Nurses on an isolation ward put on fresh protective clothing each time they carry a meal, a box of medicine or a bag of waste through a patient's door. A public hospital group wants a delivery robot to make these trips between the nursing station and ten rooms. It carries supplies out and brings waste back under a germicidal lamp. On command it sprays disinfectant on a soiled spot of floor. The group's own workshop will maintain the robots.

Patients are weak and untrained, so they must be able to take and drop things without help. The lamp may shine only while the waste is shut in and the robot is moving. Anyone must be able to stop the robot at once, and one nurse must be able to wheel it away when it is stopped or flat. It works indoors on smooth floors that are often wet, and is wiped with disinfectant every day.

The maker is a small sheet-metal and plastics workshop. It can't lay up fibre laminate, and hardened moulds are out of the question at this volume.

| Need | Target or limit |
|---|---|
| Robots a year | 25 |
| Load | 15 kg supplies and 10 kg waste |
| Speed | 1 m/s |
| Ramp, fully loaded | 5 degrees |
| Door sill, fully loaded | 10 mm |
| Stop from full speed down the ramp | within 1 m |
| Circle swept when turning on the spot | 650 mm |
| Height, closed | 1,100 mm |
| Mass, empty | 55 kg |
| Rim where supplies are taken out | at most 1,050 mm above the floor |
| Rim where waste is dropped in | at least 400 mm above the floor |
| Meal box, carried level | 170 x 120 mm |
| Running time on a charge | 8 h |
| Spray bursts of 5 s on a fill | 60 |

---

**What the floor asks**

I allow 45 kg for the robot, 25 kg of load and 1.6 kg of disinfectant: about 72 kg, or 706 N. On the ramp the slope takes 706 × sin 5° = 62 N, speeding up at 0.3 m/s² takes 22 N and rolling about 10 N. That is 94 N, or 3.9 N m at each of two 165 mm drive wheels. The robot must turn on the spot between beds, so the base is round, 560 mm across, with the drive wheels on its middle line and castors fore and aft.

**Drive wheels that stay down**

With every wheel rigid, the castors bridge the foot of the ramp. They touch 158 mm ahead of the axle and 206 mm behind it, so the drive wheels would hang 8 mm clear. Springs over the drive wheels would cure that, but let a tall body nod at every stop.

Instead, each drive wheel shares a rocker with the castor behind it, and the front castors are fixed. The rocker's pivot lies 65 mm behind the axle, which leaves about half the weight on the tyres at any load. The ramp's foot swings a rocker 3.5°, and a 10 mm sill under the tyre swings it 4.5°. Rubber rings on a guide post stop it at 4° wheel down and 6.5° wheel up, where the tyre still clears the plate above by over 4 mm.

The rocker is milled aluminium, 32 mm thick, on a 12 mm pin in plain flanged bushes.

**Driving, holding and letting go**

A geared motor in line with the wheel would need room inboard, but rocker and battery leave only 47 mm between them. A hub motor needs room there only for its leads. The chosen one gives 6 N m rated and 12 peak, against the 3.9 needed. Its fixed axle has two flats, and a cap that stops 1 mm short of the rocker squeezes them, so the axle can't rock when the torque reverses.

Spring brakes hold the robot without power. A knob at the back pulls both off by cable, so a flat robot can be wheeled away. Its switch opens before the cables pull and drops the drive relays.

**A base built in storeys**

A 5 mm steel floor plate carries battery and motor driver. Posts hold a 5 mm aluminium plate above it for the front castors, laser scanner and electronics, and four more posts carry the deck. The drum round this is only a cover: 2 mm aluminium, rolled and welded, which needs no mould.

The scanner sits well forward behind a slot, and sees about 110° to each side of straight ahead. Two upper posts each shade about 4° of that, nearly square to the side. They are anodised black so that they don't dazzle it.

**A shelf that leaves the bin free**

Posts round the shelf's edge would stand in the way of the waste bin. Two flat pillars set in a V, each 30° off the centre line, leave the back open, so the bin comes out rearwards. Neither lies flat to a push from the front or the side.

Each pillar has a 12 mm aluminium core between ABS shells. The core is narrowest at 32 mm, and most stressed a little below that, where it is 34 mm wide. A 100 N push at the top of the supply box acts 400 mm above this section, giving 20 N m a core. Even about its weak axis (34 × 12²/6 = 816 mm³) that is 25 MPa, against a yield of about 240 MPa.

**Boxes, lids and lamp**

The supply box is clear PETG, with an opening of 134 x 326 mm. Its lid weighs about 0.4 kg and pulls shut with 0.65 N m. Two friction hinges of 0.8 N m each hold it wherever the patient leaves it.

The waste box is a tub with a lift-out liner, a latched hood, and a lid that houses the lamp. Lid switch and both hood switches lie in series in the lamp's own supply, so no software fault can light it with the box open. The controller adds the last condition, that the robot moves. An opaque foam gasket closes the lid's joint.

**Spray and senses**

A 1.6 litre canister feeds a diaphragm pump under the shelf and a 0.5 mm nozzle that passes about 0.23 l/min at 3 bar. The robot aims by turning, which saves an axis. A depth camera tilted 30° down watches for feet and steps, and two ultrasonic sensors look back.

**Shapes that suit 25 a year**

- Plates, brackets and trays are laser-cut, and bent where needed. Threads go straight into 5 mm plate.
- Posts are turned. Rockers, pivot posts and axle caps are milled.
- Deck and shelf skins, tub, liner, hood and supply box are drawn over plugs, so their walls lean 3° and their corners are round.
- Pillar shells, supply lid, hinge rail and box floor are routed from flat sheet.
- Console pan, front stop housing, waste lid, latches, canister cradle, camera mount, medicine caddy and rear panel are printed in nylon, which needs no tooling.

Motors, castors, hinges, battery, driver, computer, sensors, pump and lamp are bought.

**Leads and the stop circuit**

Cables rise inside the pillars, in a way 16 mm wide ahead of each core. All leads of the upper body meet in one plug under the deck. One stop button stands on the shelf, about 0.8 m up. Someone in front of the robot would have to reach round the supply box to it, so a second faces forward under the shelf's front edge, 0.73 m up, beside the spray lance. On an open bracket its contact blocks would get wet at the daily wipe, and both stop channels run through them. So it sits in a housing whose rim is bedded in sealant under the shelf plate, and its lead enters through a gland. The two buttons lie in series on both channels, and these drop two relays in series, which cut drives, pump and lamp and leave the computer running.

**Building and servicing**

Floor plate, battery and rockers come first, then the scanner plate with front castors and electronics, then the drum from above. The upper body is built on the bench and set on the posts with four screws. The deck plug is pushed home through the rear opening. Four screws free the rear panel, which comes 100 mm off with its leads connected and uncovers the fuses. Changing the battery means lifting off the upper body and the electronics tray, so it is a workshop job.

**Check against the brief**

| Target | Verdict |
|---|---|
| 25 a year | Met: no hardened moulds, no laminate |
| 15 + 10 kg | To be tested; core stress is low |
| 1 m/s | Met: 700°/s at the wheel gives 1.01 m/s |
| 5° ramp | To be tested: 3.9 of 6 N m and 3.5° of the rocker's 4° suffice as drawn, but a wet ramp needs a tyre grip near 0.3. Ballast of 10 kg makes it 3.9 × 82/72 = 4.4 N m, and castors 39 mm further out make it 3.8°, so the rocker's travel must be checked again |
| 10 mm sill | Missed on a wet floor: from rest the front castors need about 225 N, 9 N m a wheel against 12 peak, and a tyre grip near 0.8, more than a wet floor gives. The controller must take sills with a run-up; whether that carries the robot over, and with what jolt, is to be tested. If it fails, the front castors must be larger |
| Stop within 1 m | To be tested: 0.63 m at 0.8 m/s², but a wet floor may not give that grip: 62 + 72 × 0.8 = 120 N on half the weight is 0.34, and more as weight moves on to the front castors. Failing that, the controller must take ramps more slowly |
| 650 mm circle | Met as drawn: 571 mm over the panel's screw heads; the wider base and its contact strip must share the 39 mm left all round |
| 1,100 mm high | Met: 967 mm over the hinges |
| 55 kg | To be tested: estimated at 45 kg; wider base, contact strip and ballast may add 10 kg between them |
| Supply rim | Met: 942 mm |
| Waste rim | Met: 497 mm |
| Meal box level | Met, but only with the medicine caddy lifted out |
| 8 h | To be tested: 480 Wh at an estimated mean of 50 W gives 9.6 h |
| 60 bursts | To be tested: 1.6 l at 0.019 l each gives 83 |
| Lamp rule | To be tested: the series switches see to the shut box, but that the robot moves rests on the controller's program |
| Stopping by anyone | To be tested: one button on the shelf serves those behind and beside the robot, and one under its front edge those ahead, but the spring brakes' torque and stopping distance must still be worked out |
| Wheeling away | To be tested; the release knob with two cables and a switch may have to be built to order |
| Use by weak patients | To be tested: the supply lid lifts with about 7 N at its free edge, the waste lid with about 18 N at its grips; if that is too much, hinges and gasket must be softer |
| Wet floors, daily wipe | To be tested: motors, driver and stop buttons are IP65, but the drum is open below, and computer and battery have no rating and may need covers. ABS, PETG and acrylic may craze, so the ward's disinfectant must be tried on them |
| Ten rooms, spray on command | To be tested: the keypad has a key for each, but finding the way rests on the computer's program |

The main weakness is tipping. With only the shelf loaded, and the empty robot balanced about its centre, a forward push of about 85 N at the top of the box tips it. A patient who leans on it can do that. The castors must stand further out, under a base widened towards the 650 mm circle, with ballast low in it from the 10 kg still free; both to the full raise the 85 N only by about half, and the contact strip asked for below takes some of that room, so whether that withstands a leaning patient, from front, back or side, is to be tested; if not, the shelf must come lower or the group be asked for a wider circle. Braking is safer: at 0.8 m/s² down the ramp it would tip only with its centre of mass some 0.8 m up, above the shelf. Either stop button leaves the braking to the spring brakes, whose harsher pull down the ramp is to be tested. Pushed backwards at the top, the empty robot lifts its front castors at about 30 N and leans 4° before the rockers' stops catch it. A press of about 40 N on the front stop button, which sits lower, does the same. There is no bumper, so avoiding people rests on the sensors. The drum needs a contact strip that drops the drive relays, within the same circle; how fast the robot may then go near people is to be tested.

Open points, not yet in the model below:

- Stance and ballast, contact strip: no release without them.
- Run-up at sills: its speed is a matter for the controller's program, to be set and proved in trials before delivery.

design.py (build123d, millimetres) builds the pieces and their assembly, and ends with product, the parts list, where each made piece names the folder of its shop programs. Its other words: bodies: what moves as one, the first standing still; joins: how the copies of a body hold; joints: a tree, each at 0 in the pose drawn; holds_by: the pair that keeps a setting, or hand, or load; stops: copies that meet at the end of a range; rolls: how it runs on the floor; cables: drawn only; order: each copy with the way it comes from, and how far; show: about six seconds of the product at work; along: threaded on before the wire is fixed; in_place: wound, tied or threaded where it sits; carries: the load of its use; yearly: how many are made in a year; spec: the ratings, loads, sizes and flows of such a product; drives: what moves each axis; tools: tool points with their payload. Part 1 of 4:

FILE: design.py
"""Isolation-ward delivery robot: a round differential-drive base, two lit pillars, a shelf with the supply box
a waste box with a germicidal lamp, and a disinfectant spray. It drives toward -x; its left side is -y."""

import math
from functools import cache

from build123d import *


# ---- Base drum
DRUM_R = 280
DRUM_T = 2
DRUM_Z = 28  # skirt edge above the floor
DRUM_H = 259
DRUM_SEAM = 0.5  # root gap of the butt weld at the back
EDGE_BREAK = 0.3  # on the skirt and round the slot
SLOT_Z = 212  # the laser scanner's plane
SLOT_H = 14
SLOT_ANGLE = 71  # to each side of the front
WINDOW_T = 2  # infrared window behind the slot
WINDOW_H = 32
WINDOW_ANGLE = 74
LUG_T = 5  # lugs inside the drum
LUG_W = 26
FOOT_LUG_R = 262
FOOT_LUG_ANGLES = (7, 173, 187, 353)
TOP_LUG_Z, TOP_LUG_HOLE = 272, 13
SEAL_W, SEAL_H, SEAL_LEG = 5, 5, 6  # on the drum's edge; the deck's rim squeezes it 30 %
GLOW_T, GLOW_H = 3, 8  # light strip inside the skirt

# ---- Chassis
FLOOR_Z = 33
FLOOR_T = 5  # one diameter of thread for M5
FLOOR_R = 272
FLOOR_WAIST = (260, 360)  # between the wheels
FLOOR_ARM_W = 168  # between the castors
FLOOR_TOP = FLOOR_Z + FLOOR_T
PLATE_T = 5  # scanner, deck and shelf plates
SCANNER_Z = 177
SCANNER_TOP = SCANNER_Z + PLATE_T
PLATE_R = 268
SCANNER_FLATS = 492  # the drum's foot lugs pass them
HATCH = (208, 200)  # the battery lifts out through it
CABLE_HOLES = ((165, 105), (-142, 40))
CABLE_HOLE_D = 40
POST_D = 12
POST_THREAD = 16  # M6 in each end
LOWER_POST_AT = (236, 47)
LOWER_POST_L = SCANNER_Z - FLOOR_TOP
CORNER_ANGLES = (40, 140, 220, 320)  # upper posts and deck screws
UPPER_POST_R = 252
UPPER_POST_L = 115

# ---- Drive wheels and their rockers
WHEEL_D = 165
WHEEL_W = 50
RIM_D = 132
TRACK = 420
AXLE_Z = WHEEL_D / 2
AXLE_D = 16
AXLE_FLATS = 14
ROCKER_Y = 148
PIVOT_X, PIVOT_Z = 65, 60
DROOP, BUMP = 4, 6.5  # the rocker's swing, wheel down and wheel up: a 5 degree ramp or a 13 mm sill
PIN_D, PIN_L, PIN_SEAT = 12, 60, 12.02
PIVOT_POST = (36, 12)
PIVOT_SCREW_X, PIVOT_THREAD, END_PLAY = 12, 12.5, 0.15
GUIDE_X = -50  # the post that carries the rubber stops
GUIDE_D = 12
GUIDE_HEAD_D = 16
CARRIER_T = 32
CARRIER_X = (-68, 108)
CARRIER_BELLY, CARRIER_STEP_X, CARRIER_COVE = 14, 34, 8.5
NOSE_Z, NOSE_HOLE = (57, 69), 17
ARM_T, ARM_SCREW_X, ARM_PAD = 12, (48, 96), (80, 70)
CAP = (48, 32, 12)
CAP_GAP = 1  # left under the cap, so that it squeezes the axle's flats
CAP_SCREW_X = 16
CAP_THREAD = 16
BUSH_BORE, BUSH_D, BUSH_L, BUSH_FLANGE, BUSH_FLANGE_T = 12.1, 14, 12, 20, 1  # pressed in, the bore closes to 12.04
BUSH_PRESS = 0.06  # oversize as sold
RING_D, REBOUND_T, BUMP_T = 24, 10, 5
RING_BORE = 11.4  # rubber rings grip the post
BUMP_Z, BUMP_WASHER_T = 83.5, 2.5  # at full bump the tyre stays 4 mm under the scanner plate
GUIDE_L = BUMP_Z + BUMP_T + BUMP_WASHER_T - FLOOR_TOP

# ---- Castors
CASTOR_R = 210
CASTOR_ANGLES = (30, 150, 210, 330)
CASTOR_ROOM = 66
CASTOR_H = 100
CASTOR_D, CASTOR_W, CASTOR_TRAIL = 75, 25, 24
CASTOR_PLATE = (77, 67, 2.5)
CASTOR_HOLES = (61.5, 51.5)
BRACKET_T = 3
BRACKET_W = 70
BRACKET_SPAN = 96  # between the legs' middles
BRACKET_L = 138
BRACKET_H = SCANNER_Z - CASTOR_H
BRACKET_HOLES = (122, 34)

# ---- Battery and electronics
SHEET_T = 2
BATTERY = (150, 170, 120)
BATTERY_Z = FLOOR_TOP + SHEET_T
STRAP_W, STRAP_L, STRAP_SPAN = 20, 204, 153
STRAP_HOLES = (184, 120)
PAD = (130, 20, 4)
PAD_SQUEEZE = 1
STRAP_H = BATTERY[2] + PAD[2] - PAD_SQUEEZE + SHEET_T
TRAY_W, TRAY_LIP_L, TRAY_LIP_H = 148, 140, 18
TRAY_SPAN = BATTERY[1] + 3
DRIVER = (140, 80, 32)
DRIVER_X = -175
DRIVER_HOLES = (130, 56)
BOARD_T = 1.6
POWER_BOARD = (120, 100)
POWER_X = 172  # on the scanner plate, out of the wet, with its fuses just inside the rear panel
POWER_HOLES = (110, 90)
POWER_PLUGS = {"battery": (-49, 20), "drives": (-49, -20), "converter": (52, 27), "control": (52, -3.75), "stop": (52, -27), "charger": (39, 16), "release": (33, -13)}
STANDOFF_D, STANDOFF_L = 4.2, 12
POWER_Z = SCANNER_Z + STANDOFF_L
E_TRAY = (236, 236)
E_TRAY_HOLES = (170, 222)
E_TRAY_TOP = SCANNER_TOP + SHEET_T
COMPUTER = (112, 108, 48)
COMPUTER_AT = (-44, 50)
COMPUTER_HOLES = 75  # VESA 75
CONVERTER = (58, 74, 32)
CONVERTER_AT = (72, 52)
CONVERTER_HOLES = 56
CONTROL_BOARD = (140, 84)
CONTROL_AT = (0, -60)
CONTROL_HOLES = (130, 74)
CONTROL_PLUGS = {"power": (63, 12), "left sonar": (63, -20), "right sonar": (52, 35), "skirt light": (50, -20), "computer": (32, 40), "lamp": (-20, 35), "hood": (-6, 35),
                 "right light": (-44, 35), "level": (-63, 25), "pump": (-63, 12), "console": (-63, -6), "left light": (-63, -24)}
CONTROL_Z = SCANNER_TOP + STANDOFF_L
GUARD_SPACER_L = 50
LIDAR_X = -190
LIDAR_D, LIDAR_H = 76, 41
LIDAR_HOLES = 40
COUPLING_AT = (185, -110)  # one plug for all leads of the upper body, reached through the rear opening
COUPLING, COUPLING_HOLES, COUPLING_FLANGE_T, COUPLING_SPIGOT = (24, 64, 24), 76, 3, (16, 56, 8)
COUPLING_WAYS = ("hood", "lamp", "left light", "pump", "console", "level", "right light", "camera", "display", "stop")
COUPLING_PITCH = 11

# ---- Rear panel, which is also the service door
PANEL_Z = 232
PANEL_T = 3
PANEL_H, PANEL_ANGLE = 92, 26
PANEL_CUT_H, PANEL_CUT_ANGLE = 72, 21.5
PANEL_WELL = (196, 69)
PANEL_FACE_X = 256
PANEL_SCREW_ANGLE, PANEL_SCREW_Z = 24, 36
RIVET_NUT_D, RIVET_NUT_HEAD = 6, (9, 1)  # M4 in the drum, so that the panel comes off from outside
RELEASE_Y, SOCKET_Y, SONAR_Y = -42, 44, 79
DEVICE_HOLE = 22.3  # IEC 60947-5-1

# ---- Deck and shelf
SKIN_T = 2.5
BED = 0.1  # sealant between a formed piece and what stands on it
DRAFT = 3
COVE_R = 3  # hollow corners of the formed pieces
PRINT_T = 2.5
DECK_Z = SCANNER_TOP + UPPER_POST_L
DECK_TOP = DECK_Z + PLATE_T + SKIN_T + BED
DECK_EDGE_H, DECK_EDGE_R = 14, 9
DECK_SCREW_WELL = 12
GLANDS = ((-88, 0), (-5, 100))  # for the leads of level sensor and hood switches
LAMP_SOCKET_AT, LAMP_SOCKET_H = (-40, 50), 13
LAMP_PLUG_H = 40
SHELF_R = 240
SHELF_EDGE_H, SHELF_EDGE_R = 21, 6
SHELF_PLATE_R = 231

# ---- Pillars: x runs back along the panel from its foot, y up
PILLAR_AT = (-242, 64)
PILLAR_ANGLE = 30
PILLAR_H = 466
SHELL_T = 12
NOSE_X, NOSE_R = 4, 1020  # the lit edge is one arc, upright at the foot
PILLAR_BACK = ((320, PILLAR_H, 0), (320, 412, 50), (145, 383, 120), (100, 240, 280), (100, 72, 112), (296, 40, 90), (326, 0, 0))
STRIP_W, STRIP_SUNK, STRIP_PROUD = 12, 5, 5
CORE_T = 12  # core and cable way
RIM_FRONT, RIM_BACK, CABLE_WAY, CORE_PLAY = 11, 7, 16, 0.3
FOOT_SCREWS = (55, 150, 250)
CORE_FOOT, CORE_FOOT_HOLE = (12, SKIN_T + BED), 18  # pass the skin and stand on the deck plate
HEAD_SCREWS = (170, 225, 280)
CORE_THREAD = 17
DOWELS = ((70, 50), (180, 425))
DOWEL_D, DOWEL_L = 4, 20
DOWEL_SEAT, DOWEL_HOLE = 3.98, (4.1, 10.3)  # tight in the core, free in the shells
CABLE_EXIT = (129, 44, 16)  # notch at the head of the inner shell: place, depth, width
HARNESS_X, HARNESS_D = 24, 17  # a USB-C plug passes; the other leads get their plug housings after threading
STRIP_LEAD_X, STRIP_LEAD_D = 7.5, 5
LARGE_BUSH, SMALL_BUSH = (20, 17), (8, 5.5)  # hole and bore of the cable bushes in the plates
SHELF_Z = DECK_TOP + PILLAR_H
SHELF_TOP = SHELF_Z + PLATE_T + SKIN_T + BED

# ---- Supply box
BOX_X = -88
BOX = (186, 410, 160)
BOX_R, BOX_EDGE_R, BOX_DRAFT = 30, 6, 3
BOX_STEP_Z, BOX_STEP, BOX_STEP_R = 138, 8, 5
BOX_OPENING, BOX_OPENING_Y = (134, 326), -9  # a 170 x 120 meal box goes in level
BOX_FLOOR_T, BOX_FLOOR_LIP = 4, 2
BOX_Z = SHELF_TOP + BOX_FLOOR_T
BOX_TOP = BOX_Z + BED + BOX[2]
KNOBS = ((-107, 95), (-107, -95), (107, 125), (107, -125))
EAR_D = 22
TOP = (162, 366, 10)  # black top: lid and hinge rail
TOP_R = 12
BOX_HINGE_X, BOX_HINGE_Y, LID_GAP = 53, 160, 1  # by the stiff corners of the right end, so that the box is open to front and back
LID_POCKET, LID_POCKET_Y, LID_POCKET_R = (124, 300, 5), -18, 8
CADDY, CADDY_T, CADDY_R, CADDY_SUNK = (46, 140, 150), 2, 6, 2
CADDY_X, CADDY_PLAY = -4, 0.4
CADDY_FOOT = 116  # lies flush in the floor and keeps the caddy upright to 1 g
LID_RANGE = 100
HINGE_L, HINGE_T, HINGE_BARREL, HINGE_HOLES = 40, 5, 11, 25
INSERT_D, INSERT_L = 5, 6

# ---- Waste box
WASTE_X = 96
TUB = (146, 292)  # inside, at the floor
TUB_R, TUB_EDGE_R = 12, 6
TUB_LEDGE_Z, TUB_LEDGE, TUB_LEDGE_R, TUB_H = 106, 11, 3.5, 120
TUB_HOLES = (90, 220)
RIB_R, RIB_EDGE_R, RIB_LEAN, RIB_PLAY, RIB_AT = 14, 2, 18, 0.5, (40, 100)  # eight tapered ribs in the collar centre the hood
LINER, LINER_R, LINER_EDGE_R = (132, 276, 150), 18, 8  # a leak-tight inner bin that lifts out
LINER_DIMPLE = (12, 7, 4.5)  # over the tub's screws: radius at foot and top, height
HAND_HOLE, HAND_HOLE_Z = (90, 25), 125
HOOD = (171, 317, 86)
HOOD_R, HOOD_EDGE_R = 24, 6
HOOD_CROWN_T = 2.1  # the sheet draws thinner here
BACKING, BACKING_T, BACKING_EDGE = (60, 220), 3, 5  # spreads the hinges' moment over the hood's wall
HOOD_OPENING, OPENING_R = (120, 266), 12
TUB_Z = DECK_TOP + BED
HOOD_Z = TUB_Z + TUB_LEDGE_Z + BED
HOOD_TOP = HOOD_Z + HOOD[2]
# The gasket is skinned soft polyurethane foam, squeezed 30 % by 4 kPa: 1.4 N m on the lid, against the 2.1 N m of its hinges and weight.
GASKET_W, GASKET_T, GASKET_GAP = 5, 5, 3.5
WASTE_LID = (171, 324, 35)
WASTE_LID_SKIRT = 10
WASTE_HINGE_Y, WASTE_HINGE_Z = 80, 1.5
GRIP, GRIP_X = (64, 16, 40), 28
LAMP_Z, LAMP_HOLES = 25, 244  # in the lid
TUBE_D, TUBE_L, TUBE_DROP = 16, 212, 13
LAMP_GUARD_L, LAMP_GUARD_SPAN, LAMP_GUARD_W, LAMP_GUARD_H = 230, 46, 76, 24.5
LAMP_GUARD_Z, LAMP_GUARD_T = 23.5, 1
LAMP_GUARD_HOLES = (63, 200)
LAMP_GUARD_SLOT, LAMP_GUARD_SLOTS, LAMP_GUARD_PITCH = (30, 9), 17, 12
REED_X, MAGNET_Y = 69, 7  # the switch opens before the lid's skirt clears the hood
HOOD_SWITCH_AT, HOOD_MAGNET_Z = (38, 27.5), 7  # one at each latch; they open before the hood's rim clears the collar
HOOD_MAGNET = (15, 4, 4)  # lies parallel to its reed switch, with a pole at each end
LID_LEAD_Z, RELIEF_HOLE, RELIEF_WALL = 22, (10, 9), 2  # for the lead's strain relief bushing
LATCH_BASE, LATCH_W, LATCH_T = (60, 16, 4), 34, 2
LATCH_SCREW_Z, LATCH_SCREW_X = 68, 23
LATCH_PIN_Z, LATCH_PIN_D, LATCH_REACH, LATCH_HOLE_D = 113, 5, 11.5, 6
CATCH_HOLE_D, CATCH_PLAY, PIN_TAPER = 8, 0.1, 0.8  # the hole in the hood, the play under the pin, and the taper that draws the hood down

# ---- Console in the shelf
DISPLAY, DISPLAY_X = (106, 166), 148
KEYPAD, KEYPAD_AT = (76, 62), (108, -121)
BEZEL = 6
SEND_AT, SEND_HOLE = (152, 112), 16.2
STOP_AT, STOP_WELL = (92, 125), 31  # the emergency stop, 0.8 m above the floor; its collar passes the skin
FRONT_STOP_AT, FRONT_STOP_DROP = (-190, -62), 45  # a second one faces forward under the shelf's edge, beside the spray lance
FRONT_STOP_BOX, FRONT_STOP_EAR_W, FRONT_STOP_HOLES = (62, 47, 67), 22, (40, 32)  # its closed housing; the screws stand clear of the pillar
CALL_AT, CALL_RISE = (78, 68), 35  # the camera for the video call looks back and up at the patient
RADIO_AT, RADIO = (165, -55), (20, 50, 8)  # in the nylon pan, clear of the metal base
PAN, PAN_X, PAN_CORNER = (150, 324, 42), 134, (58, 66)
PAN_EARS = ((50, 70), (50, -70), (218, 30), (218, -30))
PAN_EAR_T = 3.5
SPEAKER_AT, SPEAKER_HOLES, SPEAKER_BOSS = (165, 50), 33, 8
NOTCH_Y, NOTCH = 42, (24, 20)  # cables enter the pan
PROBE_X, PROBE_PAD = 129, (44, 5)  # proximity sensor over the waste box, and the thick floor round it
CLIP_X, CLIP_R, CLIP_T, CLIP_HOLE_AT = 15, 4.2, 2.6, 11  # hold the two leads ahead of the pan

# ---- Spray and camera
CAN_X = -154
CAN, CAN_R, CAN_DRAFT = (70, 116, 198), 14, 1.5
CRADLE_H, CRADLE_BACK_H, CRADLE_SEAT, CRADLE_HOLES = 14, 100, 6, 70
CRADLE_OPENING = 100  # between the cheeks that hold the canister in a hard stop
CAN_Z = DECK_TOP + CRADLE_SEAT
CAN_PORT_X, CAN_LID_H, CAN_CAP_Y = -12, 22, 36
LEVEL_Z = 40  # level sensor on the cradle's back
PUMP_X, PUMP_DROP, PUMP_HOLES = -30, 32, (32, 44)
PUMP_INLET, PUMP_OUTLET = (-50, -62), (-70, -25)  # x and z from the foot's middle
HOSE_D, HOSE_BORE, BARB_D, BARB_L = 6, 4, 4.4, 10
NOZZLE_X, NOZZLE_DIP = -188, 20
NOZZLE_BASE, NOZZLE_LEG, NOZZLE_W, NOZZLE_T, NOZZLE_HOLE_AT = 42, 46, 36, 5, 34  # bears 100 N on the lance's tip
NOZZLE_SCREWS, NOZZLE_BEND_R = (30, 11), 7.5
LANCE_L, LANCE_THREAD, LANCE_HOLE = 110, 12, 10.5
NOZZLE_BORE = 0.5  # 0.23 l/min at 3 bar: a fill gives 80 bursts of five seconds
CAMERA, CAMERA_X, CAMERA_HOLES = (25, 90, 25), -214, 44  # two M3 holes in its underside
CAMERA_DIP, CAMERA_RISE = 30, 12  # it sees feet and steps from 0.45 m ahead of the skirt, and up to the level
MOUNT, MOUNT_X, MOUNT_HOLES, MOUNT_WEDGE_W = (34, 120, 3), -209, 106, 76
CAMERA_PLUG, CAMERA_WAY_X = (6.5, 12, 16), -205  # USB-C

CLEAR = {3: 3.4, 4: 4.5, 5: 5.5, 6: 6.6, 8: 9}
TAP_DRILL = {3: 2.5, 4: 3.3, 5: 4.2, 6: 5, 12: 10.5, 16: 14.5}
WASHER_T = 0.8  # M4
CHIP_ROOM = 4  # drilled past a blind thread
LEAD_IN = 0.5
UP, DOWN = (0, 0, 1), (0, 0, -1)
STANDING = (Align.CENTER, Align.CENTER, Align.MIN)
HANGING = (Align.CENTER, Align.CENTER, Align.MAX)


def sin(angle):
    return math.sin(math.radians(angle))


def cos(angle):
    return math.cos(math.radians(angle))


def tan(angle):
    return math.tan(math.radians(angle))


def polar(radius, angle):
    return radius * cos(angle), radius * sin(angle)


def grid(dx, dy, x=0, y=0):
    return [(x + i * dx / 2, y + j * dy / 2) for j in (-1, 1) for i in (-1, 1)]


def facing(point, way, along=None):
    """A place whose z axis points that way."""
    return Plane(origin=point, x_dir=along, z_dir=way).location


def flipped(place, z=0):
    """The place z along the axis of this one, facing back."""
    return place * Location((0, 0, z), (180, 0, 0))


def spot(place, x=0, y=0, z=0):
    return tuple((place * Location((x, y, z))).position)


def on_pillars(*xs):
    """Points in plan on the middle planes of the left and the right pillar."""
    return [(PILLAR_AT[0] + x * cos(PILLAR_ANGLE), side * (PILLAR_AT[1] + x * sin(PILLAR_ANGLE))) for side in (-1, 1) for x in xs]


def drilled(points, diameter):
    """Round holes in the open sketch."""
    with Locations(*points):
        Circle(diameter / 2, mode=Mode.SUBTRACT)


def blind_threads(places, size, depth):
    """Tapped holes in the open part, each down the z axis of its place."""
    with Locations(*places):
        Cylinder(size / 2, depth, align=HANGING, mode=Mode.SUBTRACT)
        Cylinder(TAP_DRILL[size] / 2, depth + CHIP_ROOM, align=HANGING, mode=Mode.SUBTRACT)


def folded(points, thickness, plane=Plane.XZ, radius=None):
    """Section of a sheet folded along this middle line; the inside radius is one thickness unless it is given."""
    with BuildSketch() as section:
        with BuildLine():
            FilletPolyline(*points, radius=(radius or thickness) + thickness / 2)
        trace(line_width=thickness)
    return plane * section.sketch


def hat_line(length, span, web_z, flange_z):
    return [(-length / 2, flange_z), (-span / 2, flange_z), (-span / 2, web_z), (span / 2, web_z), (span / 2, flange_z), (length / 2, flange_z)]


def band(inner, outer, z0, z1, start, angle):
    """Part of a ring about z."""
    with BuildPart() as ring:
        with BuildSketch(Plane.XZ.rotated((0, 0, start))):
            with Locations(((inner + outer) / 2, (z0 + z1) / 2)):
                Rectangle(outer - inner, z1 - z0)
        revolve(axis=Axis.Z, revolution_arc=angle)
    return ring.part


def tapered(length, width, radius, z0, z1, draft):
    """A block with round corners whose walls lean in by draft as they rise."""
    lean = (z1 - z0) * tan(draft)
    with BuildPart() as block:
        with BuildSketch(Plane.XY.offset(z0)):
            RectangleRounded(length, width, radius)
        if draft > 0:
            extrude(amount=z1 - z0, taper=draft)
            return block.part
    with BuildPart() as block:
        with BuildSketch(Plane(origin=(0, 0, z1), x_dir=(1, 0, 0), z_dir=DOWN)):
            RectangleRounded(length - 2 * lean, width - 2 * lean, radius - lean)
        extrude(amount=z1 - z0, taper=-draft)
    return block.part


def ring(outer, bore, height):
    with BuildPart() as part:
        Cylinder(outer / 2, height, align=STANDING)
        Hole(bore / 2)
    return part.part


# ---- Places shared by several pieces
LOWER_POSTS = grid(2 * LOWER_POST_AT[0], 2 * LOWER_POST_AT[1])
GUIDES = [(GUIDE_X, s * ROCKER_Y) for s in (-1, 1)]
CHEEK_Y = CARRIER_T / 2 + BUSH_FLANGE_T + END_PLAY + PIVOT_POST[1] / 2
PIVOT_POSTS = [(PIVOT_X, s * ROCKER_Y + d * CHEEK_Y) for s in (-1, 1) for d in (-1, 1)]
PIVOT_SCREWS = [(x + d * PIVOT_SCREW_X, y) for x, y in PIVOT_POSTS for d in (-1, 1)]
UPPER_POSTS = [polar(UPPER_POST_R, a) for a in CORNER_ANGLES]
CASTORS = [polar(CASTOR_R, a) for a in CASTOR_ANGLES]
CASTOR_SEATS = [Location((x, y, CASTOR_H), (0, 0, a + 90 if x < 0 else 0)) for (x, y), a in zip(CASTORS, CASTOR_ANGLES)]
FRONT_SEATS = CASTOR_SEATS[1:3]
BRACKET_SCREWS = [spot(seat, x, y)[:2] for seat in FRONT_SEATS for x, y in grid(*BRACKET_HOLES)]
ARM_END = (CASTORS[0][0], CASTORS[0][1] - ROCKER_Y)
FOOT_LUGS = [polar(FOOT_LUG_R, a) for a in FOOT_LUG_ANGLES]
DRIVER_SCREWS = grid(*DRIVER_HOLES, DRIVER_X)
POWER_SCREWS = grid(*POWER_HOLES[::-1], POWER_X)
COUPLING_SCREWS = [(COUPLING_AT[0], COUPLING_AT[1] + s * COUPLING_HOLES / 2) for s in (-1, 1)]
CONTROL_SCREWS = grid(*CONTROL_HOLES, *CONTROL_AT)
COMPUTER_SCREWS = grid(COMPUTER_HOLES, COMPUTER_HOLES, *COMPUTER_AT)
CONVERTER_SCREWS = [(CONVERTER_AT[0], CONVERTER_AT[1] + s * CONVERTER_HOLES / 2) for s in (-1, 1)]
LIDAR_SCREWS = grid(LIDAR_HOLES, LIDAR_HOLES, LIDAR_X)
TUB_SCREWS = grid(*TUB_HOLES, WASTE_X)
CRADLE_SCREWS = [(CAN_X, s * CRADLE_HOLES / 2) for s in (-1, 1)]
KNOB_SCREWS = [(BOX_X + x, y) for x, y in KNOBS]
PUMP_SCREWS = grid(*PUMP_HOLES, PUMP_X)
BRACE_SCREWS = [(NOZZLE_X + NOZZLE_SCREWS[0], s * NOZZLE_SCREWS[1]) for s in (-1, 1)]
FRONT_STOP_SCREWS = [(FRONT_STOP_AT[0] + FRONT_STOP_HOLES[0], FRONT_STOP_AT[1] + s * FRONT_STOP_HOLES[1]) for s in (-1, 1)]
CLIP_SCREWS = [(CLIP_X, s * (NOTCH_Y + CLIP_HOLE_AT)) for s in (-1, 1)]
MOUNT_SCREWS = [(MOUNT_X, s * MOUNT_HOLES / 2) for s in (-1, 1)]
CAMERA_SEAT = Location((CAMERA_X - MOUNT_X, 0, CAMERA_RISE), (0, -CAMERA_DIP, 0))
CAMERA_SCREWS = [flipped(CAMERA_SEAT * Location((0, s * CAMERA_HOLES / 2, 0)), -PLATE_T) for s in (-1, 1)]
PANEL_SCREWS = [(s * PANEL_SCREW_ANGLE, z) for s in (-1, 1) for z in (-PANEL_SCREW_Z, PANEL_SCREW_Z)]
PILLAR_FEET, PILLAR_HEADS = on_pillars(*FOOT_SCREWS), on_pillars(*HEAD_SCREWS)
HARNESS_WAYS, LEAD_WAYS, CAMERA_WAY = on_pillars(HARNESS_X), on_pillars(STRIP_LEAD_X), [(CAMERA_WAY_X, 0)]
SHELF_WINDOWS = [((DISPLAY_X, 0), DISPLAY), (KEYPAD_AT, KEYPAD)]
BOX_HINGE_HOLES = [s * BOX_HINGE_X + d * HINGE_HOLES / 2 for s in (-1, 1) for d in (-1, 1)]
HOOD_FRONT = -HOOD[0] / 2 + HOOD[2] * tan(DRAFT)  # the hood's front wall at its top
LID_FRONT = HOOD_FRONT - BED / cos(DRAFT)
# The waste lid's hinges lie on the leaning front wall; z counts from the hood's top.
HINGE_SEATS = [facing((HOOD_FRONT + WASTE_HINGE_Z * tan(DRAFT), s * WASTE_HINGE_Y, WASTE_HINGE_Z), (-cos(DRAFT), 0, sin(DRAFT)), (sin(DRAFT), 0, cos(DRAFT))) for s in (-1, 1)]
WASTE_HINGES = [seat * Location((0, 0, BED)) for seat in HINGE_SEATS]
HOOD_SCREWS = [seat * Location((-HINGE_HOLES / 2, d * HINGE_HOLES / 2, 0)) for seat in HINGE_SEATS for d in (-1, 1)]
WASTE_LID_SCREWS = [h * Location((HINGE_HOLES / 2, d * HINGE_HOLES / 2, 0)) for h in WASTE_HINGES for d in (-1, 1)]
LID_LEAD = facing((LID_FRONT + LID_LEAD_Z * tan(DRAFT), 0, LID_LEAD_Z), (-cos(DRAFT), 0, sin(DRAFT)), (0, 1, 0))
LAMP_SCREWS = [(0, s * LAMP_HOLES / 2) for s in (-1, 1)]
# The latches lie on the tub's leaning end walls: x along the wall, y up it, z out of it.
TUB_END = TUB[1] / 2 + SKIN_T / cos(DRAFT) + (LATCH_SCREW_Z - SKIN_T) * tan(DRAFT)
LATCH_SEATS = [facing((0, s * TUB_END, LATCH_SCREW_Z), (0, s * cos(DRAFT), -sin(DRAFT)), (-s, 0, 0)) for s in (-1, 1)]
LATCH_SCREWS = [seat * Location((d * LATCH_SCREW_X, 0, 0)) for seat in LATCH_SEATS for d in (-1, 1)]
LATCH_ARM = (LATCH_PIN_Z - LATCH_SCREW_Z + TUB_LEDGE * sin(DRAFT)) / cos(DRAFT)
LATCH_PINS = [seat * Location((0, LATCH_ARM, TUB_LEDGE)) for seat in LATCH_SEATS]


# ---- Chassis
def make_floor_plate():
    with BuildPart() as plate:
        with BuildSketch() as outline:
            Circle(FLOOR_R)
            Rectangle(3 * FLOOR_R, FLOOR_ARM_W, mode=Mode.INTERSECT)
            Rectangle(*FLOOR_WAIST)
            drilled(CASTORS, 2 * CASTOR_ROOM)
            fillet(outline.vertices().filter_by(lambda v: min(abs(abs(v.Y) - w / 2) for w in (FLOOR_ARM_W, FLOOR_WAIST[1])) < 0.01), 5)
            drilled(LOWER_POSTS + GUIDES, CLEAR[6])
            drilled(FOOT_LUGS, CLEAR[6])  # wide, for the scatter of the welded lugs
            drilled(grid(*STRAP_HOLES), 5)
            drilled(DRIVER_SCREWS, 4)
        extrude(amount=FLOOR_T)
        with Locations(*[facing((x, y, 0), DOWN) for x, y in PIVOT_SCREWS]):  # the cones centre the pivot posts
            CounterSinkHole(CLEAR[5] / 2, SUNK_HEADS[5][0] / 2, counter_sink_angle=90)
    return plate.part


def make_scanner_plate():
    with BuildPart() as plate:
        with BuildSketch():
            Circle(PLATE_R)
            Rectangle(SCANNER_FLATS, 3 * PLATE_R, mode=Mode.INTERSECT)
            RectangleRounded(*HATCH, 10, mode=Mode.SUBTRACT)
            drilled(CABLE_HOLES, CABLE_HOLE_D)
            drilled(LOWER_POSTS + GUIDES + PIVOT_POSTS + UPPER_POSTS, CLEAR[6])
            drilled(BRACKET_SCREWS, CLEAR[5])
            drilled(LIDAR_SCREWS, CLEAR[3])
            drilled(grid(*E_TRAY_HOLES) + COUPLING_SCREWS, 4)
            drilled(POWER_SCREWS, STANDOFF_D)
        extrude(amount=PLATE_T)
    return plate.part


def post(length):
    with BuildPart() as bar:
        Cylinder(POST_D / 2, length, align=STANDING)
        chamfer(bar.edges().filter_by(GeomType.CIRCLE), LEAD_IN)
        blind_threads([facing((0, 0, 0), DOWN), Location((0, 0, length))], 6, POST_THREAD)
    return bar.part


def make_lower_post():
    return post(LOWER_POST_L)


def make_upper_post():
    return post(UPPER_POST_L)


def make_guide_post():
    """Its thin end passes the carrier's nose with room all round, and carries both rubber stops; the shoulder backs the upper one."""
    with BuildPart() as bar:
        Cylinder(GUIDE_D / 2, GUIDE_L, align=STANDING)
        with Locations((0, 0, GUIDE_L)):
            Cylinder(GUIDE_HEAD_D / 2, LOWER_POST_L - GUIDE_L, align=STANDING)
        ends = bar.edges().filter_by(GeomType.CIRCLE).sort_by(Axis.Z)
        chamfer([ends[0], ends[-1]], LEAD_IN)
        blind_threads([facing((0, 0, 0), DOWN), Location((0, 0, LOWER_POST_L))], 6, POST_THREAD)
    return bar.part


def make_pivot_post():
    """y runs up the post. The pin's set screw comes from behind."""
    pivot = (0, PIVOT_Z - FLOOR_TOP)
    with BuildPart() as bar:
        with BuildSketch():
            with Locations((0, LOWER_POST_L / 2)):
                Rectangle(PIVOT_POST[0], LOWER_POST_L)
        extrude(amount=PIVOT_POST[1] / 2, both=True)
        with Locations(*[flip * Location((0, 0, PIVOT_POST[1] / 2)) for flip in (Location(pivot), flipped(Location(pivot)))]):
            CounterSinkHole(PIN_SEAT / 2, PIN_SEAT / 2 + LEAD_IN, counter_sink_angle=90)
        with Locations(facing((*pivot, 0), (1, 0, 0))):
            Cylinder(2.5, PIVOT_POST[0], align=STANDING, mode=Mode.SUBTRACT)
        blind_threads([facing((d * PIVOT_SCREW_X, 0, 0), (0, -1, 0)) for d in (-1, 1)], 5, PIVOT_THREAD)
        blind_threads([facing((0, LOWER_POST_L, 0), (0, 1, 0))], 6, POST_THREAD)
    return bar.part


AXLE_BED = AXLE_Z - AXLE_FLATS / 2
CAP_BED = AXLE_BED + AXLE_FLATS - CAP_GAP
AXLE_SLOT, AXLE_SLOT_R = AXLE_D + 0.1, 4.1
CARRIER_THREADS = [(s * CAP_SCREW_X, CAP_BED) for s in (-1, 1)] + [(x, CASTOR_H) for x in ARM_SCREW_X]


def carrier_outline():
    """Seen from the side, with y up from the floor: nose, belly round the pivot, seat of the castor arm, and bed of the axle cap."""
    (tip, tail), belly = CARRIER_X, PIVOT_Z - CARRIER_BELLY
    corners = [(tip, NOSE_Z[0], 3), (CARRIER_STEP_X, NOSE_Z[0], 20), (PIVOT_X - CARRIER_BELLY, belly, 10), (PIVOT_X + CARRIER_BELLY, belly, 10), (tail, NOSE_Z[1], 10), (tail, CASTOR_H, 2),
               (CARRIER_STEP_X, CASTOR_H, 2), (CARRIER_STEP_X, CAP_BED, CARRIER_COVE), (-CAP[0] / 2 - 2, CAP_BED, 2), (-CARRIER_STEP_X, NOSE_Z[1], CARRIER_COVE), (tip, NOSE_Z[1], 3)]
    with BuildSketch() as outline:
        Polygon(*[corner[:2] for corner in corners], align=None)
        for x, y, radius in corners:
            fillet(outline.vertices().sort_by_distance((x, y))[0], radius)
    return outline.sketch


def axle_slot():
    """The hub motor's axle lies on its lower flat; the mouth flares as a lead-in."""
    half = [(AXLE_SLOT / 2, AXLE_BED), (AXLE_SLOT / 2, CAP_BED - LEAD_IN), (AXLE_SLOT / 2 + AXLE_D, CAP_BED - LEAD_IN + AXLE_D)]
    with BuildSketch() as slot:
        Polygon(*half, *[(-x, y) for x, y in half[::-1]], align=None)
        fillet(slot.vertices().group_by(Axis.Y)[0], AXLE_SLOT_R)
    return slot.sketch


def make_wheel_carrier():
    with BuildPart() as rocker:
        extrude(carrier_outline(), amount=CARRIER_T / 2, both=True)
        extrude(axle_slot(), amount=CARRIER_T, both=True, mode=Mode.SUBTRACT)
        with Locations(*[facing((PIVOT_X, PIVOT_Z, s * CARRIER_T / 2), (0, 0, s), (1, 0, 0)) for s in (-1, 1)]):  # 14 H7 for the bushes
            CounterSinkHole(BUSH_D / 2, BUSH_D / 2 + LEAD_IN, counter_sink_angle=90)
        with Locations(facing((GUIDE_X, NOSE_Z[1], 0), (0, 1, 0))):
            Hole(NOSE_HOLE / 2)
        blind_threads([facing((x, y, 0), (0, 1, 0)) for x, y in CARRIER_THREADS], 6, CAP_THREAD)
    return rocker.part


def make_castor_arm():
    """Carries a rear castor on the rocker's tail; turned over, it serves the other side."""
    (x, y), (length, width), half = ARM_END, ARM_PAD, CARRIER_T / 2
    root, elbow = CARRIER_STEP_X + 2, ARM_SCREW_X[1] - 4
    with BuildPart() as arm:
        with BuildSketch() as outline:
            Polygon((root, -half), (elbow, -half), (x - length / 2, y - width / 2), (x + length / 2, y - width / 2), (x + length / 2, y + width / 2), (x - length / 2, half), (root, half), align=None)
            fillet(outline.vertices(), 6)
            drilled([(at, 0) for at in ARM_SCREW_X], CLEAR[6])
            drilled(grid(*CASTOR_HOLES, x, y), CLEAR[8])
        extrude(amount=ARM_T / 2, both=True)
    return arm.part


def make_axle_cap():
    with BuildPart() as cap:
        with BuildSketch():
            RectangleRounded(*CAP[:2], 3)
            drilled([(s * CAP_SCREW_X, 0) for s in (-1, 1)], CLEAR[6])
        extrude(amount=CAP[2])
    return cap.part


def make_rebound_ring():
    return ring(RING_D, RING_BORE, REBOUND_T)


def make_bump_ring():
    return ring(RING_D, RING_BORE, BUMP_T)


BRACKET_LINE = hat_line(BRACKET_L, BRACKET_SPAN, BRACKET_T / 2, BRACKET_H - BRACKET_T / 2)


def make_castor_bracket():
    with BuildPart() as bracket:
        extrude(folded(BRACKET_LINE, BRACKET_T), amount=BRACKET_W / 2, both=True)
        with Locations(*grid(*CASTOR_HOLES)):
            Hole(CLEAR[8] / 2)
        with Locations(*grid(*BRACKET_HOLES)):
            Hole(CLEAR[5] / 2)
    return bracket.part


TRAY_LINE = [(-TRAY_SPAN / 2, TRAY_LIP_H), (-TRAY_SPAN / 2, SHEET_T / 2), (TRAY_SPAN / 2, SHEET_T / 2), (TRAY_SPAN / 2, TRAY_LIP_H)]
STRAP_LINE = hat_line(STRAP_L, STRAP_SPAN, STRAP_H - SHEET_T / 2, SHEET_T / 2)


def make_battery_tray():
    with BuildPart() as tray:
        extrude(folded(TRAY_LINE, SHEET_T, Plane.YZ), amount=TRAY_LIP_L / 2, both=True)
        with BuildSketch():
            RectangleRounded(STRAP_L, TRAY_W, 6)
            drilled(grid(*STRAP_HOLES), CLEAR[5])
        extrude(amount=SHEET_T)
    return tray.part


def make_battery_strap():
    with BuildPart() as strap:
        extrude(folded(STRAP_LINE, SHEET_T), amount=STRAP_W / 2, both=True)
        with Locations(*[(s * STRAP_HOLES[0] / 2, 0) for s in (-1, 1)]):
            Hole(CLEAR[5] / 2)
    return strap.part


def make_battery_pad():
    with BuildPart() as pad:
        with BuildSketch():
            RectangleRounded(*PAD[:2], 2)
        extrude(amount=PAD[2])
    return pad.part


def make_electronics_tray():
    with BuildPart() as tray:
        with BuildSketch():
            RectangleRounded(*E_TRAY, 10)
            drilled(grid(*E_TRAY_HOLES) + COMPUTER_SCREWS + CONVERTER_SCREWS, CLEAR[4])
            drilled(CONTROL_SCREWS, STANDOFF_D)
        extrude(amount=SHEET_T)
    return tray.part


def board(size, holes, thickness=BOARD_T, hole=3.2):
    with BuildPart() as plate:
        with BuildSketch():
            RectangleRounded(*size, 3)
            drilled(grid(*holes), hole)
        extrude(amount=thickness)
    return plate.part


def make_power_board():
    return board(POWER_BOARD, POWER_HOLES)


def make_control_board():
    return board(CONTROL_BOARD, CONTROL_HOLES)


def make_splash_guard():
    return board((CONTROL_BOARD[0] + 10, CONTROL_BOARD[1] + 10), CONTROL_HOLES, SHEET_T, CLEAR[3])


# ---- Drum
def radial(radius, angle, z):
    return facing((*polar(radius, angle), z), (*polar(1, angle), 0), UP)


def make_drum():
    slot, panel = SLOT_Z - DRUM_Z, PANEL_Z - DRUM_Z
    with BuildPart() as drum:
        Cylinder(DRUM_R, DRUM_H, align=STANDING)
        Hole(DRUM_R - DRUM_T)
        chamfer(drum.edges().group_by(Axis.Z)[0], EDGE_BREAK)
        add(band(DRUM_R - 5, DRUM_R + 5, slot - SLOT_H / 2, slot + SLOT_H / 2, 180 - SLOT_ANGLE, 2 * SLOT_ANGLE), mode=Mode.SUBTRACT)
        outside = max(drum.faces(), key=lambda face: face.area)
        chamfer(outside.inner_wires()[0].edges(), EDGE_BREAK)  # by hand, on the flat blank
        add(band(DRUM_R - 5, DRUM_R + 5, panel - PANEL_CUT_H / 2, panel + PANEL_CUT_H / 2, -PANEL_CUT_ANGLE, 2 * PANEL_CUT_ANGLE), mode=Mode.SUBTRACT)
        with Locations(*[radial(DRUM_R, a, panel + z) for a, z in PANEL_SCREWS]):
            Cylinder(RIVET_NUT_D / 2, 10, mode=Mode.SUBTRACT)
        with Locations((DRUM_R, 0, 0)):
            Box(10, DRUM_SEAM, DRUM_H, align=STANDING, mode=Mode.SUBTRACT)
    return drum.part


def lug(radius, hole):
    """A tab whose outer edge follows the inside of the drum; its hole is the origin."""
    with BuildPart() as tab:
        with BuildSketch():
            with Locations((20, 0)):
                RectangleRounded(40 + hole + 15, LUG_W, 6)
            with Locations((-radius, 0)):
                Circle(DRUM_R - DRUM_T, mode=Mode.INTERSECT)
            Circle(hole / 2, mode=Mode.SUBTRACT)
        extrude(amount=LUG_T)
    return tab.part


def make_foot_lug():
    return lug(FOOT_LUG_R, 5)


def make_top_lug():
    with BuildPart() as tab:
        add(lug(UPPER_POST_R, TOP_LUG_HOLE))
        with Locations(facing((0, 0, 0), DOWN)):  # finds the post as the drum comes down
            CounterSinkHole(TOP_LUG_HOLE / 2, TOP_LUG_HOLE / 2 + 2 * LEAD_IN, counter_sink_angle=90)
    return tab.part


def make_scanner_window():
    return band(DRUM_R - DRUM_T - WINDOW_T, DRUM_R - DRUM_T, 0, WINDOW_H, 0, 2 * WINDOW_ANGLE)


def make_rear_panel():
    with BuildPart() as panel:
        with BuildSketch(Plane.YZ.offset(PANEL_FACE_X - PANEL_T)):
            RectangleRounded(*PANEL_WELL, 8)
        extrude(amount=40)
        Cylinder(DRUM_R + 1, PANEL_H, mode=Mode.INTERSECT)
        add(band(DRUM_R, DRUM_R + PANEL_T, -PANEL_H / 2, PANEL_H / 2, -PANEL_ANGLE, 2 * PANEL_ANGLE))
        with BuildSketch(Plane.YZ.offset(PANEL_FACE_X)):
            RectangleRounded(PANEL_WELL[0] - 2 * PRINT_T, PANEL_WELL[1] - 2 * PRINT_T, 8 - PRINT_T)
        extrude(amount=40, mode=Mode.SUBTRACT)
        with BuildSketch(Plane.YZ.offset(PANEL_FACE_X)):
            with Locations((0, 0), (RELEASE_Y, 0)):  # isolator and brake release
                Circle(DEVICE_HOLE / 2)
            with Locations((SOCKET_Y, 0)):  # GX16
                Circle(16.2 / 2)
            with Locations((SONAR_Y, 0), (-SONAR_Y, 0)):  # M18 sensors
                Circle(18.3 / 2)
        extrude(amount=-PANEL_T, mode=Mode.SUBTRACT)
        with Locations(*[radial(DRUM_R, a, z) for a, z in PANEL_SCREWS]):
            Cylinder(CLEAR[4] / 2, 10, mode=Mode.SUBTRACT)
            Cylinder(RIVET_NUT_HEAD[0] / 2 + 0.7, 2 * RIVET_NUT_HEAD[1], mode=Mode.SUBTRACT)
    return panel.part


# ---- Deck and shelf
def dish(radius, height, edge, inset=0, skirt=0):
    """The solid under a round formed cover whose rim lies on z = 0."""
    with BuildPart() as solid:
        with Locations((0, 0, -skirt)):
            Cone(radius - inset + skirt * tan(DRAFT), radius - inset - (height - inset) * tan(DRAFT), height - inset + skirt, align=STANDING)
        fillet(solid.edges().filter_by(GeomType.CIRCLE).sort_by(Axis.Z)[-1], edge - inset)
    return solid.part


DECK_SKIN_HOLES = [(PILLAR_FEET, CORE_FOOT_HOLE), (HARNESS_WAYS, HARNESS_D), (LEAD_WAYS, STRIP_LEAD_D), (UPPER_POSTS, DECK_SCREW_WELL), (TUB_SCREWS, CLEAR[5]),
                   (CRADLE_SCREWS, CLEAR[4]), (GLANDS, 12.5), ([LAMP_SOCKET_AT], 16.5)]
SHELF_SKIN_HOLES = [(MOUNT_SCREWS, CLEAR[4]), (CAMERA_WAY, HARNESS_D), (KNOB_SCREWS, CLEAR[5]), ([SEND_AT, CALL_AT], SEND_HOLE)]


def make_deck_plate():
    with BuildPart() as plate:
        with BuildSketch():
            Circle(PLATE_R)
            drilled(PILLAR_FEET + UPPER_POSTS, CLEAR[6])
            drilled(HARNESS_WAYS, LARGE_BUSH[0])
            drilled(LEAD_WAYS, SMALL_BUSH[0])
            drilled(TUB_SCREWS, 5)
            drilled(CRADLE_SCREWS, 4)
            drilled(GLANDS, 12)  # M12 x 1.5
            drilled([LAMP_SOCKET_AT], 16)  # M16 x 1.5
        extrude(amount=PLATE_T)
    return plate.part


def make_deck_skin():
    with BuildPart() as skin:
        add(dish(DRUM_R, DECK_EDGE_H, DECK_EDGE_R))
        add(dish(DRUM_R, DECK_EDGE_H, DECK_EDGE_R, SKIN_T), mode=Mode.SUBTRACT)
        for points, diameter in DECK_SKIN_HOLES:
            with Locations(*points):
                Hole(diameter / 2)
    return skin.part


def console_windows():
    with BuildSketch() as windows:
        for centre, (length, width) in SHELF_WINDOWS:
            with Locations(centre):
                RectangleRounded(length - 2 * BEZEL + 1, width - 2 * BEZEL + 1, 4)
    return windows.sketch


def make_shelf_plate():
    with BuildPart() as plate:
        with BuildSketch():
            Circle(SHELF_PLATE_R)
            add(console_windows(), mode=Mode.SUBTRACT)
            drilled(CAMERA_WAY, LARGE_BUSH[0])
            drilled([SEND_AT, CALL_AT], SEND_HOLE)
            drilled([STOP_AT], DEVICE_HOLE)
            drilled(KNOB_SCREWS, 5)
            drilled([*PAN_EARS, *PUMP_SCREWS, *BRACE_SCREWS, *FRONT_STOP_SCREWS, *CLIP_SCREWS, *MOUNT_SCREWS], 4)
        extrude(amount=PLATE_T)
        with Locations(*[(x, y, PLATE_T) for x, y in PILLAR_HEADS]):
            CounterSinkHole(CLEAR[5] / 2, SUNK_HEADS[5][0] / 2, counter_sink_angle=90)
    return plate.part


def make_shelf_skin():
    with BuildPart() as skin:
        add(dish(SHELF_R, SHELF_EDGE_H, SHELF_EDGE_R))
        add(dish(SHELF_R, SHELF_EDGE_H, SHELF_EDGE_R, SKIN_T), mode=Mode.SUBTRACT)
        extrude(console_windows(), amount=SHELF_EDGE_H, mode=Mode.SUBTRACT)
        for points, diameter in [*SHELF_SKIN_HOLES, ([STOP_AT], STOP_WELL)]:
            with Locations(*points):
                Hole(diameter / 2)
    return skin.part


def pan_outline(inset):
    x, y = PAN[0] / 2, PAN[1] / 2
    with BuildSketch() as outline:
        Polygon((-x, -y), (x - PAN_CORNER[0], -y), (x, PAN_CORNER[1] - y), (x, y - PAN_CORNER[1]), (x - PAN_CORNER[0], y), (-x, y), align=None)
        fillet(outline.vertices(), 12)
        if inset:
            offset(amount=-inset)
    return outline.sketch


def make_console_pan():
    """Hangs under the shelf, closes the backs of display, keypad and buttons, and carries loudspeaker, radio and sensor."""
    floor, speaker = PRINT_T - PAN[2], (SPEAKER_AT[0] - PAN_X, SPEAKER_AT[1])
    with BuildPart() as pan:
        extrude(pan_outline(0), amount=PAN[2], dir=DOWN)
        fillet(pan.faces().sort_by(Axis.Z)[0].edges(), 6)
        with BuildSketch():
            with Locations(*[(x - PAN_X + math.copysign(5, PAN_X - x), y) for x, y in PAN_EARS]):
                SlotOverall(24, 14)
            drilled([(x - PAN_X, y) for x, y in PAN_EARS], CLEAR[4])
        extrude(amount=-PAN_EAR_T)
        with BuildPart(mode=Mode.SUBTRACT) as room:
            extrude(pan_outline(PRINT_T), amount=-floor, dir=DOWN)
            fillet(room.faces().sort_by(Axis.Z)[0].edges(), 6 - PRINT_T)
        with BuildSketch(Plane.XY.offset(floor)):  # loudspeaker bosses
            with Locations(*grid(SPEAKER_HOLES, SPEAKER_HOLES, *speaker)):
                Circle(3.5)
                Circle(1.1, mode=Mode.SUBTRACT)
        extrude(amount=SPEAKER_BOSS)
        with BuildSketch(Plane.XY.offset(floor)):  # sound slots
            with Locations(speaker):
                with GridLocations(5, 0, 5, 1):
                    SlotOverall(24, 2.5, rotation=90)
        extrude(amount=-PRINT_T, mode=Mode.SUBTRACT)
        with Locations((PROBE_X - PAN_X, 0, -PAN[2])):
            Cylinder(PROBE_PAD[0] / 2, PROBE_PAD[1], align=STANDING)
            Hole(18.3 / 2)
        with Locations(*[(-PAN[0] / 2, s * NOTCH_Y, 0) for s in (-1, 1)]):
            Box(12, *NOTCH, align=HANGING, mode=Mode.SUBTRACT)
    return pan.part


def make_front_stop_housing():
    """Hangs under the shelf plate, which closes it, with its rim bedded in sealant: x = 0 is its front, and z = 0 the underside of the plate."""
    length, width, height = FRONT_STOP_BOX
    with BuildPart() as housing:
        with Locations((length / 2, 0, 0)):
            Box(length, width, height, align=HANGING)
        fillet(housing.edges().filter_by(Axis.Z), 4)
        fillet(housing.faces().sort_by(Axis.Z)[0].edges(), 2)
        with BuildSketch():  # an ear on each side
            with Locations((FRONT_STOP_HOLES[0], 0)):
                RectangleRounded(FRONT_STOP_EAR_W, 2 * FRONT_STOP_HOLES[1] + 12, 5)
            drilled([(FRONT_STOP_HOLES[0], s * FRONT_STOP_HOLES[1]) for s in (-1, 1)], CLEAR[4])
        extrude(amount=-PLATE_T)
        with Locations((length / 2, 0, 0)):
            Box(length - 2 * PLATE_T, width - 2 * PRINT_T, height - PRINT_T, align=HANGING, mode=Mode.SUBTRACT)
        with Locations(facing((0, 0, -FRONT_STOP_DROP), (-1, 0, 0))):
            Cylinder(DEVICE_HOLE / 2, 3 * PLATE_T, mode=Mode.SUBTRACT)
        with Locations(facing((length, 0, -FRONT_STOP_DROP), (1, 0, 0))):  # M12 x 1.5 for the gland
            Cylinder(6, 3 * PLATE_T, mode=Mode.SUBTRACT)
    return housing.part


def make_camera_mount():
    """A wedge that tilts the depth camera down and covers the hole for its plug."""
    with BuildPart() as mount:
        Box(MOUNT[0], MOUNT_WEDGE_W, CAMERA_RISE + CAMERA[0] / 2 * sin(CAMERA_DIP), align=STANDING)
        split(bisect_by=Plane(CAMERA_SEAT), keep=Keep.BOTTOM)
        with BuildSketch():
            RectangleRounded(*MOUNT[:2], 8)
            drilled([(0, y) for _, y in MOUNT_SCREWS], CLEAR[4])
        extrude(amount=MOUNT[2])
        with Locations(CAMERA_SEAT):
            Box(CAMERA_PLUG[0] + 3, CAMERA_PLUG[1] + 3, 4 * CAMERA_RISE, mode=Mode.SUBTRACT)
        with Locations(*CAMERA_SCREWS):
            Cylinder(CLEAR[3] / 2, 2 * PLATE_T, align=HANGING, mode=Mode.SUBTRACT)
            Cylinder(3.5, 2 * CAMERA_RISE, align=STANDING, mode=Mode.SUBTRACT)
    return mount.part


# ---- Pillars
def pillar_area(front, back, beyond=0):
    """The pillar's outline, drawn in from its lit edge by front and from its C-shaped edge by back, and run on beyond its foot and head."""
    head, *bends, foot = PILLAR_BACK
    top, low = (head[0], 2 * head[1]), (2 * foot[0] - bends[-1][0], -bends[-1][1])
    with BuildSketch() as area:
        with BuildLine():
            FilletPolyline(top, *[b[:2] for b in bends], low, radius=[b[2] for b in bends])
            Polyline(low, (-50, low[1]), (-50, top[1]), top)
        make_face()
        if back:
            offset(amount=-back)
        with Locations((NOSE_X + NOSE_R, 0)):
            Circle(NOSE_R - front, mode=Mode.INTERSECT)
        with Locations((0, -beyond)):
            Rectangle(NOSE_R, PILLAR_H + 2 * beyond, align=Align.MIN, mode=Mode.INTERSECT)
    return area.sketch

def make_pillar_core():
    with BuildPart() as core:
        extrude(pillar_area(RIM_FRONT + CABLE_WAY, RIM_BACK + CORE_PLAY), amount=CORE_T, dir=UP)
        with Locations(*[(x, 0) for x in FOOT_SCREWS]):
            Box(*CORE_FOOT, CORE_T, align=(Align.CENTER, Align.MAX, Align.MIN))
        with Locations(*DOWELS):
            Hole(DOWEL_SEAT / 2)
        blind_threads([facing((x, -CORE_FOOT[1], CORE_T / 2), (0, -1, 0)) for x in FOOT_SCREWS], 6, CORE_THREAD)
        blind_threads([facing((x, PILLAR_H, CORE_T / 2), (0, 1, 0)) for x in HEAD_SCREWS], 5, CORE_THREAD)
    return core.part


def cable_exit():
    with BuildSketch() as notch:
        with Locations((CABLE_EXIT[0] + CABLE_EXIT[2] / 2, PILLAR_H)):
            SlotOverall(2 * CABLE_EXIT[1], CABLE_EXIT[2], rotation=90 - math.degrees(math.asin(PILLAR_H / NOSE_R)))
    return notch.sketch


def pillar_shell(side, inner):
    """Half of a pillar: the joint face is z = 0, and the shell lies above it (side 1) or below it (-1)."""
    with BuildPart() as shell:
        extrude(pillar_area(0, 0), amount=SHELL_T, dir=DOWN)
        extrude(pillar_area(RIM_FRONT, RIM_BACK), amount=CORE_T / 2, dir=DOWN, mode=Mode.SUBTRACT)
        with Locations((NOSE_X + NOSE_R, 0, 0)):  # half of the 12 x 5 groove for the light strip
            add(band(NOSE_R - STRIP_SUNK, NOSE_R + 5, -STRIP_W / 2, 1, 145, 40), mode=Mode.SUBTRACT)
        with Locations(*DOWELS):
            Cylinder(DOWEL_HOLE[0] / 2, DOWEL_HOLE[1], align=HANGING, mode=Mode.SUBTRACT)
        if inner:
            extrude(cable_exit(), amount=SHELL_T, dir=DOWN, mode=Mode.SUBTRACT)
        if side > 0:
            mirror(about=Plane.XY, mode=Mode.REPLACE)
    return shell.part


def make_left_outer_shell():
    return pillar_shell(1, False)


def make_left_inner_shell():
    return pillar_shell(-1, True)


def make_right_outer_shell():
    return pillar_shell(-1, False)


def make_right_inner_shell():
    return pillar_shell(1, True)


# ---- Supply box
def box_solid(inset, skirt=0):
    """The clear cover as a solid, drawn in by inset: a leaning wall, a shoulder and a low crown."""
    step = BOX_STEP_Z - inset
    low, high = inset - skirt * tan(BOX_DRAFT), inset + BOX_STEP + step * tan(BOX_DRAFT)
    with BuildPart() as solid:
        add(tapered(BOX[0] - 2 * low, BOX[1] - 2 * low, BOX_R - low, -skirt, step, BOX_DRAFT))
        add(tapered(BOX[0] - 2 * high, BOX[1] - 2 * high, BOX_R - high, step, BOX[2] - inset, BOX_DRAFT))
        fillet(solid.faces().sort_by(Axis.Z)[-1].edges(), BOX_EDGE_R - inset)
        shoulder = solid.faces().filter_by(Plane.XY).sort_by(Axis.Z)[1]
        fillet(shoulder.inner_wires()[0].edges(), COVE_R + inset)
        shoulder = solid.faces().filter_by(Plane.XY).sort_by(Axis.Z)[1]
        fillet(shoulder.outer_wire().edges(), BOX_STEP_R - inset)
    return solid.part


RAIL_SCREWS = [(x, BOX_HINGE_Y + HINGE_HOLES / 2) for x in BOX_HINGE_HOLES]
LID_INSERTS = [(x, BOX_HINGE_Y - HINGE_HOLES / 2) for x in BOX_HINGE_HOLES]


def make_supply_box():
    with BuildPart() as box:
        add(box_solid(0))
        add(box_solid(SKIN_T), mode=Mode.SUBTRACT)
        with BuildSketch(Plane.XY.offset(BOX[2])):
            with Locations((0, BOX_OPENING_Y)):
                RectangleRounded(*BOX_OPENING, OPENING_R)
            with Locations(*RAIL_SCREWS):
                Circle(CLEAR[4] / 2)
        extrude(amount=-2 * SKIN_T, mode=Mode.SUBTRACT)
    return box.part


def caddy_outline(grow, length=CADDY[0]):
    with BuildSketch() as outline:
        RectangleRounded(length + 2 * grow, CADDY[1] + 2 * grow, CADDY_R + grow)
    return outline.sketch


def make_box_floor():
    with BuildPart() as floor:
        with BuildSketch() as outline:
            RectangleRounded(BOX[0] + 2 * BOX_FLOOR_LIP, BOX[1] + 2 * BOX_FLOOR_LIP, BOX_R + BOX_FLOOR_LIP)
            with Locations(*[(x - math.copysign(EAR_D / 2, x), y) for x, y in KNOBS]):
                SlotCenterToCenter(EAR_D, EAR_D)
            fillet(outline.vertices().filter_by(lambda v: abs(abs(v.X) - BOX[0] / 2 - BOX_FLOOR_LIP) < 0.01 and abs(v.Y) < BOX[1] / 2 - BOX_R - 1), 5)
            drilled(KNOBS, CLEAR[5])
        extrude(amount=BOX_FLOOR_T)
        extrude(Location((CADDY_X, 0, BOX_FLOOR_T)) * caddy_outline(CADDY_PLAY, CADDY_FOOT), amount=-CADDY_SUNK, mode=Mode.SUBTRACT)
    return floor.part


def black_top(y0, y1, holes, diameter):
    with BuildSketch() as outline:
        RectangleRounded(*TOP[:2], TOP_R)
        with Locations((0, (y0 + y1) / 2)):
            Rectangle(2 * TOP[0], y1 - y0, mode=Mode.INTERSECT)
        drilled(holes, diameter)
    return outline.sketch


def make_hinge_rail():
    with BuildPart() as rail:
        extrude(black_top(BOX_HINGE_Y + LID_GAP / 2, TOP[1], RAIL_SCREWS, CLEAR[4]), amount=TOP[2])
    return rail.part


def make_supply_lid():
    with BuildPart() as lid:
        extrude(black_top(-TOP[1], BOX_HINGE_Y - LID_GAP / 2, LID_INSERTS, INSERT_D), amount=TOP[2])
        with BuildSketch():
            with Locations((0, LID_POCKET_Y)):
                RectangleRounded(*LID_POCKET[:2], LID_POCKET_R)
        extrude(amount=LID_POCKET[2], mode=Mode.SUBTRACT)
    return lid.part


def make_medicine_caddy():
    with BuildPart() as caddy:
        extrude(caddy_outline(0), amount=CADDY[2])
        extrude(caddy_outline(0, CADDY_FOOT), amount=CADDY_SUNK)
        chamfer(caddy.faces().sort_by(Axis.Z)[0].edges(), 0.6)
        extrude(Plane.XY.offset(CADDY_T) * caddy_outline(-CADDY_T), amount=CADDY[2], mode=Mode.SUBTRACT)
    return caddy.part


# ---- Waste box
RIB_SPAN = [side + 2 * (RIB_PLAY + RIB_R) for side in HOOD[:2]]
RIBS = grid(RIB_SPAN[0], 2 * RIB_AT[1]) + grid(2 * RIB_AT[0], RIB_SPAN[1])
